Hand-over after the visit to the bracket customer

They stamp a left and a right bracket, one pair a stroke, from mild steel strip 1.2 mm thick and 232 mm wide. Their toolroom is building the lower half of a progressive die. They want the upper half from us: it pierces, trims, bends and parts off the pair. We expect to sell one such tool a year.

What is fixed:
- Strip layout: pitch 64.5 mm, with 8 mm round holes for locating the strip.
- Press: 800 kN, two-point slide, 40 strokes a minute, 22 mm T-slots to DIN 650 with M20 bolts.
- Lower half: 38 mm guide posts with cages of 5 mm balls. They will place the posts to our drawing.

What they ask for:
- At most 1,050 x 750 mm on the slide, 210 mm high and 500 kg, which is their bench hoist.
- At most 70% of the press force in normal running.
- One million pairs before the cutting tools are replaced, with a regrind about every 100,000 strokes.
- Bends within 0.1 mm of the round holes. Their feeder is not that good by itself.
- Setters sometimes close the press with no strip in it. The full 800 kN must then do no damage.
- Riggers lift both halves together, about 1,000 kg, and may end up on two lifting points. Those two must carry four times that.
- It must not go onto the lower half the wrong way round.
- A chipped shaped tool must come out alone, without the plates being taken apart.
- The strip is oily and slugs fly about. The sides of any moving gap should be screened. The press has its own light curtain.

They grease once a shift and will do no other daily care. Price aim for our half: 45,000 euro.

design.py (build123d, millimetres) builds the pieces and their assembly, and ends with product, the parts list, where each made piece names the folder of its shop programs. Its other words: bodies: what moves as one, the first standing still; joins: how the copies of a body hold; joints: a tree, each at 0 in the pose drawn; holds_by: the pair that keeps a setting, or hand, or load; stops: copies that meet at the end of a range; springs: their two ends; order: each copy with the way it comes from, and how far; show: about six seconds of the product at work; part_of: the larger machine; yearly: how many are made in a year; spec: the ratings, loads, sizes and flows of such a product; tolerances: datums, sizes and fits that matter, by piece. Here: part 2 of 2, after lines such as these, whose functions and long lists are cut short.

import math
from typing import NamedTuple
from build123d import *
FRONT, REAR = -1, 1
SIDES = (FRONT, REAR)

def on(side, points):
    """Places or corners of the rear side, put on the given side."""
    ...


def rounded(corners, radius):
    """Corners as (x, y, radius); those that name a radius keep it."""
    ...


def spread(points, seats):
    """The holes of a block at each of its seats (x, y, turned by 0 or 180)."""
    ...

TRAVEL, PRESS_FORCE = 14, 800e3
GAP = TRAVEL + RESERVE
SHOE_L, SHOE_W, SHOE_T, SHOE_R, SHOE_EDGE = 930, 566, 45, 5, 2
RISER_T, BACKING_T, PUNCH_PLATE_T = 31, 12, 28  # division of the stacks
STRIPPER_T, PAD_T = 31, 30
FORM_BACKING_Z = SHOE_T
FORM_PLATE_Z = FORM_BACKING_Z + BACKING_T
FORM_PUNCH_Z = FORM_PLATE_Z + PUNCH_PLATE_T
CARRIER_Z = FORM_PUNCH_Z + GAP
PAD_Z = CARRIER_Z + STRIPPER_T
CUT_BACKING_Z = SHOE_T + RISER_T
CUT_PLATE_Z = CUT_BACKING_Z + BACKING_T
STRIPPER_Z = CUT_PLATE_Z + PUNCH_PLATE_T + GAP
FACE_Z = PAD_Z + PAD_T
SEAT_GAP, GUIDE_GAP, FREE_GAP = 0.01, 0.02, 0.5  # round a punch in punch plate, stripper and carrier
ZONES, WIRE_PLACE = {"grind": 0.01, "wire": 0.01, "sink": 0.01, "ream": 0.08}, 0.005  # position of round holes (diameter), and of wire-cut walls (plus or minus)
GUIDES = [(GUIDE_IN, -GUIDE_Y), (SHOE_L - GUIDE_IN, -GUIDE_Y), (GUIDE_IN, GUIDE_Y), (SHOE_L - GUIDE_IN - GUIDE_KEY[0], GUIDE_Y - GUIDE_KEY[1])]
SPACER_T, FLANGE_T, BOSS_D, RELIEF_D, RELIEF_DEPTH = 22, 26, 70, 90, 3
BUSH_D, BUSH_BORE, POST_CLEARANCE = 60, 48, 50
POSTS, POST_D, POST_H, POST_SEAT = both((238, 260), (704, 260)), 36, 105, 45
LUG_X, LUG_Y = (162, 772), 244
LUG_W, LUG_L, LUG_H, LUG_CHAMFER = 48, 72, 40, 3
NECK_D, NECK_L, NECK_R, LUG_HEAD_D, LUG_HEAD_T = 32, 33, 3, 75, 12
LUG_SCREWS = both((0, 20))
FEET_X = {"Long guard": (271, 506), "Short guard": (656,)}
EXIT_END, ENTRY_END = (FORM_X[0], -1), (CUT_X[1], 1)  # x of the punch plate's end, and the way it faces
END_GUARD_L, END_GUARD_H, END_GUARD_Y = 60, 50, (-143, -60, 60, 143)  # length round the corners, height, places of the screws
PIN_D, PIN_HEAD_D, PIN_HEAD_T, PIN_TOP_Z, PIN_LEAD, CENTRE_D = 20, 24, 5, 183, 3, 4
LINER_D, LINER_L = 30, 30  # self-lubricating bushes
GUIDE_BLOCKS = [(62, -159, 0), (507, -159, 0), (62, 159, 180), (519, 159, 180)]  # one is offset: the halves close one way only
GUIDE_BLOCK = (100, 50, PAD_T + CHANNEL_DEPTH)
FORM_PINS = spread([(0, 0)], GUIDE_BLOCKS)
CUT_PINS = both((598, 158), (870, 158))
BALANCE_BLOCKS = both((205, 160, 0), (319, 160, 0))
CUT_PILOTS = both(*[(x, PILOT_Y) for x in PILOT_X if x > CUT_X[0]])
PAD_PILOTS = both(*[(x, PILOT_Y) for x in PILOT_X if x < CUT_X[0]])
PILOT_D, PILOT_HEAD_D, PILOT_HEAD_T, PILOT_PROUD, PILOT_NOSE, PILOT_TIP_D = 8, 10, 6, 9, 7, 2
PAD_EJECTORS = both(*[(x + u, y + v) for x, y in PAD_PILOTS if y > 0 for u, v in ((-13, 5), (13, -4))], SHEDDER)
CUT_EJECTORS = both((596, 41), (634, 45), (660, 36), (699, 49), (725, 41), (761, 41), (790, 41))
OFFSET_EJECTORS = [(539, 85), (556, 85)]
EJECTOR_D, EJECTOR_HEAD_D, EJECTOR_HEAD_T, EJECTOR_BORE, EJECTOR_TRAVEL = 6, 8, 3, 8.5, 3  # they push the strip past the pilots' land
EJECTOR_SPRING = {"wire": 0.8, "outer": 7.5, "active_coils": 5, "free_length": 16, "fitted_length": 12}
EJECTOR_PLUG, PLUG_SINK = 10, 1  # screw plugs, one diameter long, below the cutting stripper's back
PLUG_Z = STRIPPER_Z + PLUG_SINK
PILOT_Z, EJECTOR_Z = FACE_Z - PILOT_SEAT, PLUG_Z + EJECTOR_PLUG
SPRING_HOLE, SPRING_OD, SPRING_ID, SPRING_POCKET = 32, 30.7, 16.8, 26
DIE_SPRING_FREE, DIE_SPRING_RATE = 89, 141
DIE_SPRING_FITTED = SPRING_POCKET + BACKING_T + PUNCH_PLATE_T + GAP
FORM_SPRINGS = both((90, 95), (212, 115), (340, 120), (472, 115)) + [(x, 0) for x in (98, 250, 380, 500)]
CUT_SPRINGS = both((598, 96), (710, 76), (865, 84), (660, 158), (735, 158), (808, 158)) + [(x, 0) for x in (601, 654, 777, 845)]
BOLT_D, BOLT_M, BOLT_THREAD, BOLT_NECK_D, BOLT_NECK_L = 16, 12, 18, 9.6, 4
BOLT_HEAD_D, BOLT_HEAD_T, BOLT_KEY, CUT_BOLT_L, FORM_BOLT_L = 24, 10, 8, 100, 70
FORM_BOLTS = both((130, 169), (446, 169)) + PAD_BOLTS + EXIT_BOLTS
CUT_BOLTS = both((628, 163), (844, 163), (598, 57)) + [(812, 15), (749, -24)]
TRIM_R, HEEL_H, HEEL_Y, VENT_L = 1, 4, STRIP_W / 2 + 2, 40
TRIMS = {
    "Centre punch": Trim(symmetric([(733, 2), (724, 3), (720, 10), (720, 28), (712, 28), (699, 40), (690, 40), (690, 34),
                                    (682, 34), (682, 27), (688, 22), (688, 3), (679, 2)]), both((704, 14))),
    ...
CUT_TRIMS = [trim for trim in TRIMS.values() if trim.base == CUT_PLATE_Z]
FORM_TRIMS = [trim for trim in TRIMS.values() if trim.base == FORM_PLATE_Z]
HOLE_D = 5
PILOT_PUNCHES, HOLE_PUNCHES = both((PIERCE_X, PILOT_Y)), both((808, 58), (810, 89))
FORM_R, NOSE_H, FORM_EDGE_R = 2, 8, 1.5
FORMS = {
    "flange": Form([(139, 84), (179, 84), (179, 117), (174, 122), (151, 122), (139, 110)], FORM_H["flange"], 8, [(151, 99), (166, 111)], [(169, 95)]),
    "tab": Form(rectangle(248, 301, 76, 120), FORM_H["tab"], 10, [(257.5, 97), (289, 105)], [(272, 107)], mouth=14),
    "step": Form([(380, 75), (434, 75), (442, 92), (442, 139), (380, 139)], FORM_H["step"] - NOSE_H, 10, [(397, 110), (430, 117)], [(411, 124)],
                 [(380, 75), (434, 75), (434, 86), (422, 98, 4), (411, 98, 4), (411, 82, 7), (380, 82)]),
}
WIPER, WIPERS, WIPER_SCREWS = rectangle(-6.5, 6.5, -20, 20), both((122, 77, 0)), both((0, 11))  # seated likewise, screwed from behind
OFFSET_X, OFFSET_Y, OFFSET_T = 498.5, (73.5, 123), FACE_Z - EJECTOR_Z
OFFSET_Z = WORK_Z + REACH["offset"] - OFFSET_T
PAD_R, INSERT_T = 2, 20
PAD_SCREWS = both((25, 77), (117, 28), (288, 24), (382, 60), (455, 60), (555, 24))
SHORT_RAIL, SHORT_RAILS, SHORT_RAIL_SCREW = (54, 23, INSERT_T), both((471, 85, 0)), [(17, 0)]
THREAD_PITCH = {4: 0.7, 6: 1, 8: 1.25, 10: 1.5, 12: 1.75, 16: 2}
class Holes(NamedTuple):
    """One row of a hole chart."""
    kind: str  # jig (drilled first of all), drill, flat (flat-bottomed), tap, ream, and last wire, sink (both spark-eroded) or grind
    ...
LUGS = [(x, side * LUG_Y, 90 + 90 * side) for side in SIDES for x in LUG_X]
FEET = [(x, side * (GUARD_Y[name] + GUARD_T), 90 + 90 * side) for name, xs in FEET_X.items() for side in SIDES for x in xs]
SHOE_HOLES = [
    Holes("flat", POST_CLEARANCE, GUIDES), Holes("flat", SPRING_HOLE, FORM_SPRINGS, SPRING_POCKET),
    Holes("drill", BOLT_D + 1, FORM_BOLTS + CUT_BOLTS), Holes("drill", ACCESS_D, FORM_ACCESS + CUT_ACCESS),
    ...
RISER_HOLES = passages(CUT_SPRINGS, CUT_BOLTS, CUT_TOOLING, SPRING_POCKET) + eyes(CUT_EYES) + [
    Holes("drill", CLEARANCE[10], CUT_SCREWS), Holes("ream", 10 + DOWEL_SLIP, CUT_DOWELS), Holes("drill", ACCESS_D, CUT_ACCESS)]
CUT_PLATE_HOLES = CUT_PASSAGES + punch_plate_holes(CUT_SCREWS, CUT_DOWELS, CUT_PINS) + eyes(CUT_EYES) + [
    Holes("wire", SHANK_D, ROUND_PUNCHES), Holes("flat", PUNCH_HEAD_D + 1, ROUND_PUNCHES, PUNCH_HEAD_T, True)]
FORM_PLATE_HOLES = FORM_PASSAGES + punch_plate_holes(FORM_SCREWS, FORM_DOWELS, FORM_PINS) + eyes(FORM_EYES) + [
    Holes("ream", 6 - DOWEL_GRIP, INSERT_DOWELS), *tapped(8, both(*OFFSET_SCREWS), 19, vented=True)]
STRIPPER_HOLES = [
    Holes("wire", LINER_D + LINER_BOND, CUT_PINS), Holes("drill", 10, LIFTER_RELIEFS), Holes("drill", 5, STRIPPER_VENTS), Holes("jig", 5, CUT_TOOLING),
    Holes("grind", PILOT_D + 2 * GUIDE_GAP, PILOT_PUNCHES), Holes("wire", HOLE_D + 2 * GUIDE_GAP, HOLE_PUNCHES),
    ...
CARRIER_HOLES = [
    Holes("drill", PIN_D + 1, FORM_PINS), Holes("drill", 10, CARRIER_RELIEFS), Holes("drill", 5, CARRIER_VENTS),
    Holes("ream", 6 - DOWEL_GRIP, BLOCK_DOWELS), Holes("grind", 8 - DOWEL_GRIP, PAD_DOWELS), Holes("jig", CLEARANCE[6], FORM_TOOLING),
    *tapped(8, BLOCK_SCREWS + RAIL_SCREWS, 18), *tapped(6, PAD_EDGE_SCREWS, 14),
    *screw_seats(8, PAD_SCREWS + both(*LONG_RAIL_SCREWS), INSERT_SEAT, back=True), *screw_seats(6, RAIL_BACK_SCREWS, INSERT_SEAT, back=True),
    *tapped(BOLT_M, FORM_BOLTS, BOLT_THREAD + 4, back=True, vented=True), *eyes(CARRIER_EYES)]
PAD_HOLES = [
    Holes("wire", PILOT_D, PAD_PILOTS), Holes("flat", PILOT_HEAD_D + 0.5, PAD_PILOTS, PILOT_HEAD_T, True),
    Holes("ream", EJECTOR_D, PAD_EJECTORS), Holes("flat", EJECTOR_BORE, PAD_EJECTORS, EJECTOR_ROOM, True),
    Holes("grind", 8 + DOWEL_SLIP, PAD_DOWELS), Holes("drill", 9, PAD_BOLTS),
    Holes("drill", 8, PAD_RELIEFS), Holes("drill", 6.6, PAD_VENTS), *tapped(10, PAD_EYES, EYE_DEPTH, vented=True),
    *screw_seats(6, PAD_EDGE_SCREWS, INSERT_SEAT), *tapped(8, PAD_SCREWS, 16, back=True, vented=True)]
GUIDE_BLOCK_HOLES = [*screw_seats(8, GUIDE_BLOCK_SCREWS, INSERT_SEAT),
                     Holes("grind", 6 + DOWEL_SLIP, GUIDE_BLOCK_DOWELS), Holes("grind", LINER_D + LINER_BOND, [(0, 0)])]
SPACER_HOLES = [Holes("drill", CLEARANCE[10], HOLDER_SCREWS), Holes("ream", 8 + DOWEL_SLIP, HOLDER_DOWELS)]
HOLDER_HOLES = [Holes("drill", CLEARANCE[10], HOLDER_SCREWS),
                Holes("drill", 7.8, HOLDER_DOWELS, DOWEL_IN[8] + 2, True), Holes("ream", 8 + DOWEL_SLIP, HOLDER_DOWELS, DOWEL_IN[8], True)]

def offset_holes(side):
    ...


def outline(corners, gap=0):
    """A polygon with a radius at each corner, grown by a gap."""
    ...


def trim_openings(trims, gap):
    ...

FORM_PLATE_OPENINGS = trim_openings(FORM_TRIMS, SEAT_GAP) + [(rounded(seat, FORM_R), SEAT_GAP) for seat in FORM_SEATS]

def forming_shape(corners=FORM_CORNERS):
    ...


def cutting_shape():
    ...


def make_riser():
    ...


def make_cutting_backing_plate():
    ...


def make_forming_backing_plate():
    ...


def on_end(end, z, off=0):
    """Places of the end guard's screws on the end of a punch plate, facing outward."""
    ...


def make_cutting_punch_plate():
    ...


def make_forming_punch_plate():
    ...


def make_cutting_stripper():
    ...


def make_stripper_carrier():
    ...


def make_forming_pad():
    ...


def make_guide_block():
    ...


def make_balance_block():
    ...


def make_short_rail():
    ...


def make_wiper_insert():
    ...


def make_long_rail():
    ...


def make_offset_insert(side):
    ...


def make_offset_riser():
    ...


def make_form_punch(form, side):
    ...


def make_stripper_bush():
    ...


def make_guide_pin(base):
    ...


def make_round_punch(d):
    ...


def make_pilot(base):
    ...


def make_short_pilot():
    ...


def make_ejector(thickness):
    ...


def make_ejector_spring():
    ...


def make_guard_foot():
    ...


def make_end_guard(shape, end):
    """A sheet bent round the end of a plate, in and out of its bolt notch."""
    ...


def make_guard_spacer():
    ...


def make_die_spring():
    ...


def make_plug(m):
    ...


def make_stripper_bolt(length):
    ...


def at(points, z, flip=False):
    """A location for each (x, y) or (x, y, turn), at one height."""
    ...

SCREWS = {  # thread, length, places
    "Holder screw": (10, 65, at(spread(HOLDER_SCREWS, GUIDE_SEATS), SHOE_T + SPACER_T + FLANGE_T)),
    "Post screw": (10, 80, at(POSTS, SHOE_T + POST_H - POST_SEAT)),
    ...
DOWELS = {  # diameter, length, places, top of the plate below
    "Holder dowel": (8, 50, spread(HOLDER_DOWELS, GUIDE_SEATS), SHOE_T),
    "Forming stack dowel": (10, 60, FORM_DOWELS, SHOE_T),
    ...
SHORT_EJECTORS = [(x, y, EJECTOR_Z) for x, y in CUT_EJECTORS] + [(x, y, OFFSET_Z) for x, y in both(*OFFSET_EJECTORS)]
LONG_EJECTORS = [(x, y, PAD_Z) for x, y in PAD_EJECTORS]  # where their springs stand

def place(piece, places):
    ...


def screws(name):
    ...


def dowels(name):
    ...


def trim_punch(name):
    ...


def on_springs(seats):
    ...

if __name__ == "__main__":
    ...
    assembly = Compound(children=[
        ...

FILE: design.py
        *place(make_guard_foot(), at(FEET, SHOE_T)),  # Guard foot
        Pos(Z=FORM_PLATE_Z) * make_end_guard(forming_shape(), EXIT_END),  # Exit guard-1
        Pos(Z=CUT_PLATE_Z) * make_end_guard(cutting_shape(), ENTRY_END),  # Entry guard-1
        *place(make_guard_spacer(), on_end(EXIT_END, FORM_PLATE_Z) + on_end(ENTRY_END, CUT_PLATE_Z)),  # Guard spacer
        Pos(Z=SHOE_T) * make_riser(),  # Riser-1
        Pos(Z=CUT_BACKING_Z) * make_cutting_backing_plate(),  # Cutting backing plate-1
        Pos(Z=CUT_PLATE_Z) * make_cutting_punch_plate(),  # Cutting punch plate-1
        Pos(Z=FORM_BACKING_Z) * make_forming_backing_plate(),  # Forming backing plate-1
        Pos(Z=FORM_PLATE_Z) * make_forming_punch_plate(),  # Forming punch plate-1
        *place(make_guide_pin(CUT_PLATE_Z), at(CUT_PINS, CUT_PLATE_Z)),  # Short guide pin
        *place(make_guide_pin(FORM_PLATE_Z), at(FORM_PINS, FORM_PLATE_Z)),  # Long guide pin
        *place(make_round_punch(PILOT_D), at(PILOT_PUNCHES, CUT_PLATE_Z)),  # Pilot hole punch
        *place(make_round_punch(HOLE_D), at(HOLE_PUNCHES, CUT_PLATE_Z)),  # Hole punch
        trim_punch("Centre punch"),  # Centre punch-1
        trim_punch("Pitch punch"),  # Pitch punch-1
        trim_punch("Front wing punch"),  # Front wing punch-1
        trim_punch("Rear wing punch"),  # Rear wing punch-1
        trim_punch("Front slot punch"),  # Front slot punch-1
        trim_punch("Rear slot punch"),  # Rear slot punch-1
        trim_punch("Parting punch"),  # Parting punch-1
        trim_punch("Front end punch"),  # Front end punch-1
        trim_punch("Rear end punch"),  # Rear end punch-1
        Pos(Z=FORM_PLATE_Z) * make_form_punch(FORMS["flange"], FRONT),  # Front flange punch-1
        Pos(Z=FORM_PLATE_Z) * make_form_punch(FORMS["tab"], FRONT),  # Front tab punch-1
        Pos(Z=FORM_PLATE_Z) * make_form_punch(FORMS["step"], FRONT),  # Front step punch-1
        Pos(Z=FORM_PLATE_Z) * make_form_punch(FORMS["flange"], REAR),  # Rear flange punch-1
        Pos(Z=FORM_PLATE_Z) * make_form_punch(FORMS["tab"], REAR),  # Rear tab punch-1
        Pos(Z=FORM_PLATE_Z) * make_form_punch(FORMS["step"], REAR),  # Rear step punch-1
        *place(make_die_spring(), at(CUT_SPRINGS, CUT_BACKING_Z - SPRING_POCKET) + at(FORM_SPRINGS, SHOE_T - SPRING_POCKET)),  # Die spring
        Pos(Z=STRIPPER_Z) * make_cutting_stripper(),  # Cutting stripper-1
        Pos(Z=CARRIER_Z) * make_stripper_carrier(),  # Stripper carrier-1
        Pos(Z=PAD_Z) * make_forming_pad(),  # Forming pad-1
        *place(make_guide_block(), at(GUIDE_BLOCKS, PAD_Z)),  # Guide block
        *place(make_stripper_bush(), at(FORM_PINS + CUT_PINS, PAD_Z)),  # Stripper bush
        *place(make_balance_block(), at(BALANCE_BLOCKS, PAD_Z)),  # Balance block
        *place(make_wiper_insert(), at(WIPERS, FORM_PLATE_Z)),  # Wiper insert
        *place(make_short_rail(), at(SHORT_RAILS, PAD_Z)),  # Short rail
        *place(make_long_rail(), [Location((0, 0, PAD_Z + INSERT_T), (180, 0, 0)), Pos(Z=PAD_Z)]),  # Long rail
        Pos(Z=OFFSET_Z) * make_offset_insert(FRONT),  # Front offset insert-1
        Pos(Z=OFFSET_Z) * make_offset_insert(REAR),  # Rear offset insert-1
        *place(make_offset_riser(), [Location((0, 0, OFFSET_Z), (180, 0, 0)), Pos(Z=FORM_PUNCH_Z)]),  # Offset riser
        *place(make_short_pilot(), at(CUT_PILOTS, PILOT_Z)),  # Short pilot
        *place(make_pilot(PAD_Z), at(PAD_PILOTS, PAD_Z)),  # Long pilot
        *place(make_ejector(FACE_Z - EJECTOR_Z), on_springs(SHORT_EJECTORS)),  # Short ejector
        *place(make_ejector(PAD_T), on_springs(LONG_EJECTORS)),  # Long ejector
        *place(make_ejector_spring(), [Pos(seat) for seat in SHORT_EJECTORS + LONG_EJECTORS]),  # Ejector spring
        *place(make_plug(EJECTOR_PLUG), at(CUT_EJECTORS, PLUG_Z, flip=True)),  # Ejector plug
        *place(make_stripper_bolt(CUT_BOLT_L), at(CUT_BOLTS, STRIPPER_Z, flip=True)),  # Long stripper bolt
        *place(make_stripper_bolt(FORM_BOLT_L), at(FORM_BOLTS, CARRIER_Z, flip=True)),  # Short stripper bolt
        *screws("Holder screw"),  # Holder screw
        *screws("Post screw"),  # Post screw
        *screws("Lug screw"),  # Lug screw
        *screws("Guard screw"),  # Guard screw
        *screws("End guard screw"),  # End guard screw
        *screws("Forming stack screw"),  # Forming stack screw
        *screws("Cutting stack screw"),  # Cutting stack screw
        *screws("Trim punch screw"),  # Trim punch screw
        *screws("Slot punch screw"),  # Slot punch screw
        *screws("Parting punch screw"),  # Parting punch screw
        *screws("Flange punch screw"),  # Flange punch screw
        *screws("Form punch screw"),  # Form punch screw
        *screws("Pad screw"),  # Pad screw
        *screws("Pad edge screw"),  # Pad edge screw
        *screws("Wiper screw"),  # Wiper screw
        *screws("Guide block screw"),  # Guide block screw
        *screws("Insert screw"),  # Insert screw
        *screws("Rail screw"),  # Rail screw
        *screws("Rail back screw"),  # Rail back screw
        *screws("Pilot screw"),  # Pilot screw
        *dowels("Holder dowel"),  # Holder dowel
        *dowels("Forming stack dowel"),  # Forming stack dowel
        *dowels("Cutting stack dowel"),  # Cutting stack dowel
        *dowels("Pad dowel"),  # Pad dowel
        *dowels("Guide block dowel"),  # Guide block dowel
        *dowels("Offset riser dowel"),  # Offset riser dowel
        *dowels("Insert dowel"),  # Insert dowel
    ])


def copies(name, places):
    return [f"{name}-{n + 1}" for n in range(len(places))]


def fasteners(*names):
    return [copy for name in names for copy in copies(name, (SCREWS | DOWELS)[name][2])]


def made(name, material, finish="ground steel"):
    return {name: {"folder": name.lower().replace(" ", "_"), "material": material, "finish": finish}}


def stripper_bolt(length):
    return {"bought": f"shoulder screw {BOLT_D} x {length}, M{BOLT_M}, ISO 7379, 12.9{LOCK}", "material": "alloy steel 12.9", "finish": "blackened steel",
            "threads": [{"male": True, "d": BOLT_M, "pitch": THREAD_PITCH[BOLT_M], "from": [0, 0, -BOLT_NECK_L], "to": [0, 0, -BOLT_THREAD]}]}


def seated(pins, hosts, join="press"):
    """Joins of pins or bushes, which are shared out evenly over the hosts, in order."""
    return [[pin, hosts[n * len(hosts) // len(pins)], join] for n, pin in enumerate(pins)]


def close_holes(chart, thickness, openings=()):
    """Jig-ground, eroded and reamed holes and the walls of wire-cut openings locate other pieces, and are held close to their places."""
    features = [{"at": [x, y, 3 if row.back else thickness - 3], "position": ZONES[row.kind]} for row in chart if row.kind in ZONES for x, y in row.at]
    for corners, gap in openings:
        walls = outline(corners, gap).edges().filter_by(GeomType.LINE)
        middles = [(walls.filter_by(axis) or walls).sort_by(SortBy.LENGTH)[-1] @ 0.5 for axis in (Axis.X, Axis.Y)]
        features += [{"at": [round(p.X, 3), round(p.Y, 3), thickness / 2], "place": WIRE_PLACE} for p in middles]
    return {"general": "ISO 2768-fH", "features": features}


def from_face(*lots):
    return [{"put": lot, "from": [0, 0, 1], "travel": 200} for lot in lots]


def from_back(*lots):
    return [{"put": lot, "from": [0, 0, -1], "travel": 200} for lot in lots]


def from_end(way):
    return lambda *lots: [{"put": lot, "from": [way, 0, 0], "travel": 200} for lot in lots]


def unit(name, first, *steps, way=from_face):
    """A group that is built on the bench, then lowered into place."""
    return [{"group": name, "steps": [{"put": [first]}, *steps]}, *way([f"@{name}"])]


MILD, C45, D2, M2, BEARING = "mild steel S235", "steel C45", "tool steel D2", "high-speed steel M2", "bearing steel 100Cr6"
LOCK = ", thread lock"  # medium strength: in the press every screw hangs over the work and is shaken
FORM_NAMES = [f"{side} {kind} punch" for side in ("Front", "Rear") for kind in FORMS]
GROUND = {
    MILD: ["Riser"],
    C45: ["Holder spacer", "Cutting punch plate", "Forming punch plate", "Stripper carrier", "Offset riser"],
    D2: ["Cutting backing plate", "Forming backing plate", "Cutting stripper", "Forming pad", "Guide block", "Balance block",
         "Wiper insert", "Short rail", "Long rail", "Front offset insert", "Rear offset insert", *TRIMS, *FORM_NAMES],
    M2: ["Pilot hole punch", "Hole punch", "Short pilot", "Long pilot"],
    BEARING: ["Guide bush", "Short guide pin", "Long guide pin", "Short ejector", "Long ejector"],
}

holders, guide_blocks = copies("Guide holder", GUIDES), copies("Guide block", GUIDE_BLOCKS)
block_bushes = copies("Stripper bush", FORM_PINS)
plate_bushes = copies("Stripper bush", FORM_PINS + CUT_PINS)[len(FORM_PINS):]
cut_pins, form_pins = copies("Short guide pin", CUT_PINS), copies("Long guide pin", FORM_PINS)
cut_bolts, form_bolts = copies("Long stripper bolt", CUT_BOLTS), copies("Short stripper bolt", FORM_BOLTS)
cut_pilots, pad_pilots = copies("Short pilot", CUT_PILOTS), copies("Long pilot", PAD_PILOTS)
plugs = copies("Ejector plug", CUT_EJECTORS)
round_punches = copies("Pilot hole punch", PILOT_PUNCHES) + copies("Hole punch", HOLE_PUNCHES)
form_punches = [f"{name}-1" for name in FORM_NAMES]
punch_outlines = {"Wiper insert": rounded(WIPER, FORM_R), **{name: rounded(trim.corners, TRIM_R) for name, trim in TRIMS.items()},
                  **dict(zip(FORM_NAMES, [rounded(on(side, form.corners), FORM_R) for side in SIDES for form in FORMS.values()]))}
offset_inserts, offset_risers = ["Front offset insert-1", "Rear offset insert-1"], copies("Offset riser", SIDES)
inserts = copies("Balance block", BALANCE_BLOCKS) + [copy for name in ("Short rail", "Long rail") for copy in copies(name, SIDES)]
die_springs = copies("Die spring", CUT_SPRINGS + FORM_SPRINGS)
spring_tops = [("cutting stripper", x, y, STRIPPER_Z) for x, y in CUT_SPRINGS] + [("forming stripper", x, y, CARRIER_Z) for x, y in FORM_SPRINGS]
ejectors = copies("Short ejector", SHORT_EJECTORS) + copies("Long ejector", LONG_EJECTORS)
ejector_springs = copies("Ejector spring", ejectors)
in_cut, in_pad = len(CUT_EJECTORS), len(PAD_EJECTORS)
ejector_hosts = ["Cutting stripper-1"] * in_cut + [insert for insert in offset_inserts for _ in OFFSET_EJECTORS] + ["Forming pad-1"] * in_pad
host_bodies = {"Cutting stripper-1": "cutting stripper", "Forming pad-1": "forming stripper"}
ejector_rows = [(pin, host_bodies.get(host, "shoe"), list(seat)) for pin, host, seat in zip(ejectors, ejector_hosts, SHORT_EJECTORS + LONG_EJECTORS)]
pad_screws, long_rail_screws = fasteners("Pad screw")[:len(PAD_SCREWS)], fasteners("Pad screw")[len(PAD_SCREWS):]
foot_guards = dict(zip(copies("Guard foot", FEET), [guard for name, xs in FEET_X.items() for guard in copies(name, SIDES) for _ in xs]))
guard_spacers, end_screws, per_end = copies("Guard spacer", 2 * END_GUARD_Y), fasteners("End guard screw"), len(END_GUARD_Y)
end_guards = [("Exit guard-1", EXIT_END[1], guard_spacers[:per_end], end_screws[:per_end]),
              ("Entry guard-1", ENTRY_END[1], guard_spacers[per_end:], end_screws[per_end:])]


def loaded(host, *pilots):
    """Pad or insert lies face down on parallels, and takes its pilots, ejectors and springs from behind."""
    own = [n for n, name in enumerate(ejector_hosts) if name == host]
    return from_back([*pilots, *[ejectors[n] for n in own]], [ejector_springs[n] for n in own])


product = {
    "name": "Progressive stamping die, upper half",
    "yearly": 1,
    "part_of": "stamping press",
    "pieces": {
        **made("Shoe", C45, "#0a7a4b paint"),  # only the edges are painted, the ground faces are bare
        **made("Guide holder", C45, "blackened steel"),
        **made("Stop post", C45, "#f5d800 paint"),
        **made("Lifting lug", C45, "zinc steel"),
        **made("Long guard", MILD, "#f5d800 paint"),
        **made("Short guard", MILD, "#f5d800 paint"),
        **made("Guard foot", MILD, "#f5d800 paint"),
        **made("Exit guard", MILD, "#f5d800 paint"),
        **made("Entry guard", MILD, "#f5d800 paint"),
        **made("Guard spacer", MILD, "#f5d800 paint"),
        **made("Ejector spring", "spring steel", "spring steel"),
        **{name: made(name, material)[name] for material, names in GROUND.items() for name in names},
        "Die spring": {"bought": f"die spring heavy duty, hole {SPRING_HOLE}, rod 16, {DIE_SPRING_FREE} long, {DIE_SPRING_RATE} N/mm",
                       "material": "spring steel", "finish": "red paint", "grams": 176},
        "Stripper bush": {"bought": f"oilless guide bush {PIN_D} x {LINER_D} x {LINER_L}, cast iron with graphite plugs",
                          "material": "cast iron", "finish": "ground steel"},
        "Long stripper bolt": stripper_bolt(CUT_BOLT_L),
        "Short stripper bolt": stripper_bolt(FORM_BOLT_L),
        "Ejector plug": {"bought": f"ISO4026 M{EJECTOR_PLUG}x{EJECTOR_PLUG}{LOCK}"},
        "Lug washer": {"bought": "ISO7089 M16"},
        **{name: {"bought": f"ISO4762 M{m}x{length}, 12.9{LOCK}", "finish": "blackened steel"} for name, (m, length, _) in SCREWS.items()},
        **{name: {"bought": f"hardened dowel pin {d} m6 x {length}, steel, ISO 8734", "material": "hardened steel, 60 HRC", "finish": "ground steel"}
           for name, (d, length, *_) in DOWELS.items()},
    },
    "bodies": {
        "shoe": ["Shoe-1"],
        "cutting stripper": ["Cutting stripper-1", *plate_bushes, *cut_pilots, *plugs, *cut_bolts, *ejector_springs[:in_cut], *fasteners("Pilot screw")],
        "forming stripper": ["Stripper carrier-1", "Forming pad-1", *guide_blocks, *block_bushes, *inserts, *pad_pilots,
                             *form_bolts, *ejector_springs[-in_pad:], *fasteners("Pad dowel", "Guide block dowel"),
                             *fasteners("Pad screw", "Pad edge screw", "Guide block screw", "Rail screw", "Rail back screw")],
        **{pin.lower(): [pin] for pin in ejectors},
    },
    "joins": [
        *seated(copies("Guide bush", GUIDES), holders, "glue"),  # last of all, with the half on its posts
        *seated(block_bushes, guide_blocks, "glue"),  # the strippers' bushes cure on their pins, which lines them up
        *seated(plate_bushes, ["Cutting stripper-1"], "glue"),
        *seated(cut_pins + round_punches, ["Cutting punch plate-1"]),
        *seated(form_pins + fasteners("Offset riser dowel"), ["Forming punch plate-1"]),
        *seated(fasteners("Offset riser dowel"), offset_risers), *seated(fasteners("Insert dowel"), offset_risers),
        *seated(fasteners("Holder dowel", "Cutting stack dowel", "Forming stack dowel"), ["Shoe-1"]),
        *seated(fasteners("Pad dowel", "Guide block dowel"), ["Stripper carrier-1"]),
        *[[foot, guard, "weld"] for foot, guard in foot_guards.items()],  # short fillet welds
        *seated(guard_spacers, ["Exit guard-1", "Entry guard-1"], "weld"),
    ],
    "joints": [
        {"name": "cut", "type": "slide", "on": "shoe", "moves": "cutting stripper", "at": [*CUT_PINS[0], PAD_Z], "axis": [0, 0, -1], "range": [0, GAP]},
        {"name": "form", "type": "slide", "on": "shoe", "moves": "forming stripper", "at": [*FORM_PINS[0], PAD_Z], "axis": [0, 0, -1], "range": [0, GAP]},
        *[{"name": pin.lower(), "type": "slide", "on": body, "moves": pin.lower(), "at": seat, "axis": [0, 0, -1],
           "range": [0, EJECTOR_TRAVEL], "holds_by": "load"}  # the strip pushes it in until it is flush
          for pin, body, seat in ejector_rows],
    ],
    "stops": [  # the stop posts end the working stroke at TRAVEL, before the strippers go solid
        {"joint": "cut", "at": 0, "between": [cut_bolts[0], "Shoe-1"]},
        {"joint": "cut", "at": GAP, "between": ["Cutting stripper-1", "Cutting punch plate-1"]},
        {"joint": "form", "at": 0, "between": [form_bolts[0], "Shoe-1"]},
        {"joint": "form", "at": GAP, "between": ["Stripper carrier-1", "Forming punch plate-1"]},
        *[{"joint": pin.lower(), "at": 0, "between": [pin, host]} for pin, host in zip(ejectors, ejector_hosts)],
    ],
    "springs": [
        *[{"copy": spring, "from": ["shoe", [x, y, z - DIE_SPRING_FITTED]], "to": [body, [x, y, z]]}
          for spring, (body, x, y, z) in zip(die_springs, spring_tops)],
        *[{"copy": spring, "from": [body, [x, y, z]], "to": [pin.lower(), [x, y, z + EJECTOR_SPRING["fitted_length"]]]}
          for spring, (pin, body, (x, y, z)) in zip(ejector_springs, ejector_rows)],
    ],
    "order": [
        {"put": ["Shoe-1"]},
        *from_face(copies("Lifting lug", LUGS), copies("Lug washer", spread(LUG_SCREWS, LUGS)), fasteners("Lug screw"), ["Riser-1"]),
        *unit("cutting stack", "Cutting punch plate-1",
              *from_back(cut_pins + round_punches, ["Cutting backing plate-1"]),
              *from_face([f"{name}-1" for name, trim in TRIMS.items() if trim in CUT_TRIMS]),
              *from_back(fasteners("Trim punch screw", "Slot punch screw"))),
        *unit("forming stack", "Forming punch plate-1",
              *from_back(form_pins, ["Forming backing plate-1"]),
              *from_face([f"{name}-1" for name, trim in TRIMS.items() if trim in FORM_TRIMS], copies("Wiper insert", WIPERS)),
              *from_back(fasteners("Parting punch screw", "Wiper screw"))),
        *from_face(fasteners("Cutting stack screw", "Forming stack screw"), fasteners("Cutting stack dowel", "Forming stack dowel"),
                   form_punches, fasteners("Flange punch screw", "Form punch screw"),
                   fasteners("Offset riser dowel"), offset_risers, fasteners("Insert dowel")),
        *[step for insert in offset_inserts for step in unit(insert.lower(), insert, *loaded(insert))],
        *from_face(fasteners("Insert screw"), die_springs),
        *unit("cutting stripper", "Cutting stripper-1", *from_face(cut_pilots),
              *from_back(fasteners("Pilot screw"), plate_bushes, ejectors[:in_cut], ejector_springs[:in_cut], plugs)),
        *from_back(cut_bolts),
        *unit("forming stripper", "Forming pad-1", *loaded("Forming pad-1", *pad_pilots),
              *unit("carrier", "Stripper carrier-1", *from_face(fasteners("Pad dowel", "Guide block dowel")), way=from_back),
              *from_back(pad_screws),
              *from_face(inserts, guide_blocks, block_bushes, fasteners("Pad edge screw", "Guide block screw", "Rail screw")),
              *from_back(long_rail_screws + fasteners("Rail back screw"))),
        *from_back(form_bolts),
        *[step for guard in dict.fromkeys(foot_guards.values())
          for step in unit(guard.lower(), guard, *from_face([foot for foot in foot_guards if foot_guards[foot] == guard]))],
        *[step for guard, way, spacers, own_screws in end_guards
          for step in unit(guard.lower(), guard, *from_end(-way)(spacers), way=from_end(way)) + from_end(way)(own_screws)],
        *from_face(fasteners("Guard screw"), fasteners("Holder dowel"), copies("Holder spacer", GUIDES), holders, fasteners("Holder screw"),
                   copies("Stop post", POSTS), fasteners("Post screw"), copies("Guide bush", GUIDES)),
    ],
    "spec": {
        "size": [SHOE_L, 2 * (LUG_Y + LUG_L / 2 + NECK_L + LUG_HEAD_T), PIN_TOP_Z],
        "grams": 435000,
        "mates": [["Guide bush-1", "die post 38 with ball cage"], ["Shoe-1", "press slide clamp slots"]],
        # One press slide drives both sections; newtons is the springs' force at the bottom, to which cutting adds 274 and 48 kN, forming 50
        "work": [{"drive": joint, "by": "motor", "out": joint, "travel": TRAVEL, "rated": PRESS_FORCE,
                  "newtons": len(springs) * DIE_SPRING_RATE * (DIE_SPRING_FREE - DIE_SPRING_FITTED + TRAVEL)}
                 for joint, springs in (("cut", CUT_SPRINGS), ("form", FORM_SPRINGS))],
        "loads": [{"on": "Centre punch-1", "newtons": 78000, "way": [0, 0, -1]},  # whole rim x strip x 250 N/mm2
                  {"on": "Parting punch-1", "newtons": 60000, "way": [0, 0, -1]},
                  {"on": "Hole punch-1", "newtons": 4700, "way": [0, 0, -1]},
                  {"on": "Rear offset insert-1", "newtons": 7000, "way": [0, 0, -1]},  # bend length x strip x a third of 310 N/mm2
                  {"on": "Rear flange punch-1", "newtons": 5000, "way": [0, 1, 0]},  # side thrust of wiping
                  {"on": "Wiper insert-1", "newtons": 1500, "way": [-1, 0, 0]},
                  {"on": "Stop post-1", "newtons": PRESS_FORCE / len(POSTS), "way": [0, 0, -1]},  # the die closed without a strip
                  {"on": "Lifting lug-1", "newtons": 5000, "way": [0, 0, 1]}],  # both halves slung on two lugs
    },
    "tolerances": {
        **{name: close_holes(*sheet) for name, *sheet in (
            ("Shoe", SHOE_HOLES, SHOE_T), ("Riser", RISER_HOLES, RISER_T),
            ("Holder spacer", SPACER_HOLES, SPACER_T), ("Guide holder", HOLDER_HOLES + [Holes("ream", BUSH_D, [(0, 0)])], FLANGE_T),
            ("Cutting punch plate", CUT_PLATE_HOLES, PUNCH_PLATE_T, trim_openings(CUT_TRIMS, SEAT_GAP)),
            ("Cutting stripper", STRIPPER_HOLES, STRIPPER_T, trim_openings(CUT_TRIMS, GUIDE_GAP)),
            ("Forming punch plate", FORM_PLATE_HOLES, PUNCH_PLATE_T, FORM_PLATE_OPENINGS),
            ("Forming pad", PAD_HOLES, PAD_T, trim_openings(FORM_TRIMS, GUIDE_GAP)),
            ("Stripper carrier", CARRIER_HOLES, STRIPPER_T), ("Guide block", GUIDE_BLOCK_HOLES, GUIDE_BLOCK[2]),
            ("Front offset insert", offset_holes(FRONT), OFFSET_T), ("Rear offset insert", offset_holes(REAR), OFFSET_T))},
        **{name: close_holes([], PUNCH_PLATE_T, [(corners, 0)]) for name, corners in punch_outlines.items()},
        "together": [["Stripper carrier", "Guide block"], ["Riser", "Cutting punch plate"], ["Holder spacer", "Guide holder"],
                     *[["Offset riser", name] for name in ("Front offset insert", "Rear offset insert", "Forming punch plate")],
                     *[["Shoe", name] for name in ("Riser", "Cutting punch plate", "Forming punch plate", "Holder spacer", "Guide holder")]],
    },
    "show": 2 * [
        {"move": {"cut": TRAVEL, "form": TRAVEL, **{pin.lower(): EJECTOR_TRAVEL for pin in ejectors}}, "seconds": 1.5},
        {"move": {"cut": 0, "form": 0, **{pin.lower(): 0 for pin in ejectors}}, "seconds": 1.5},
    ],
}
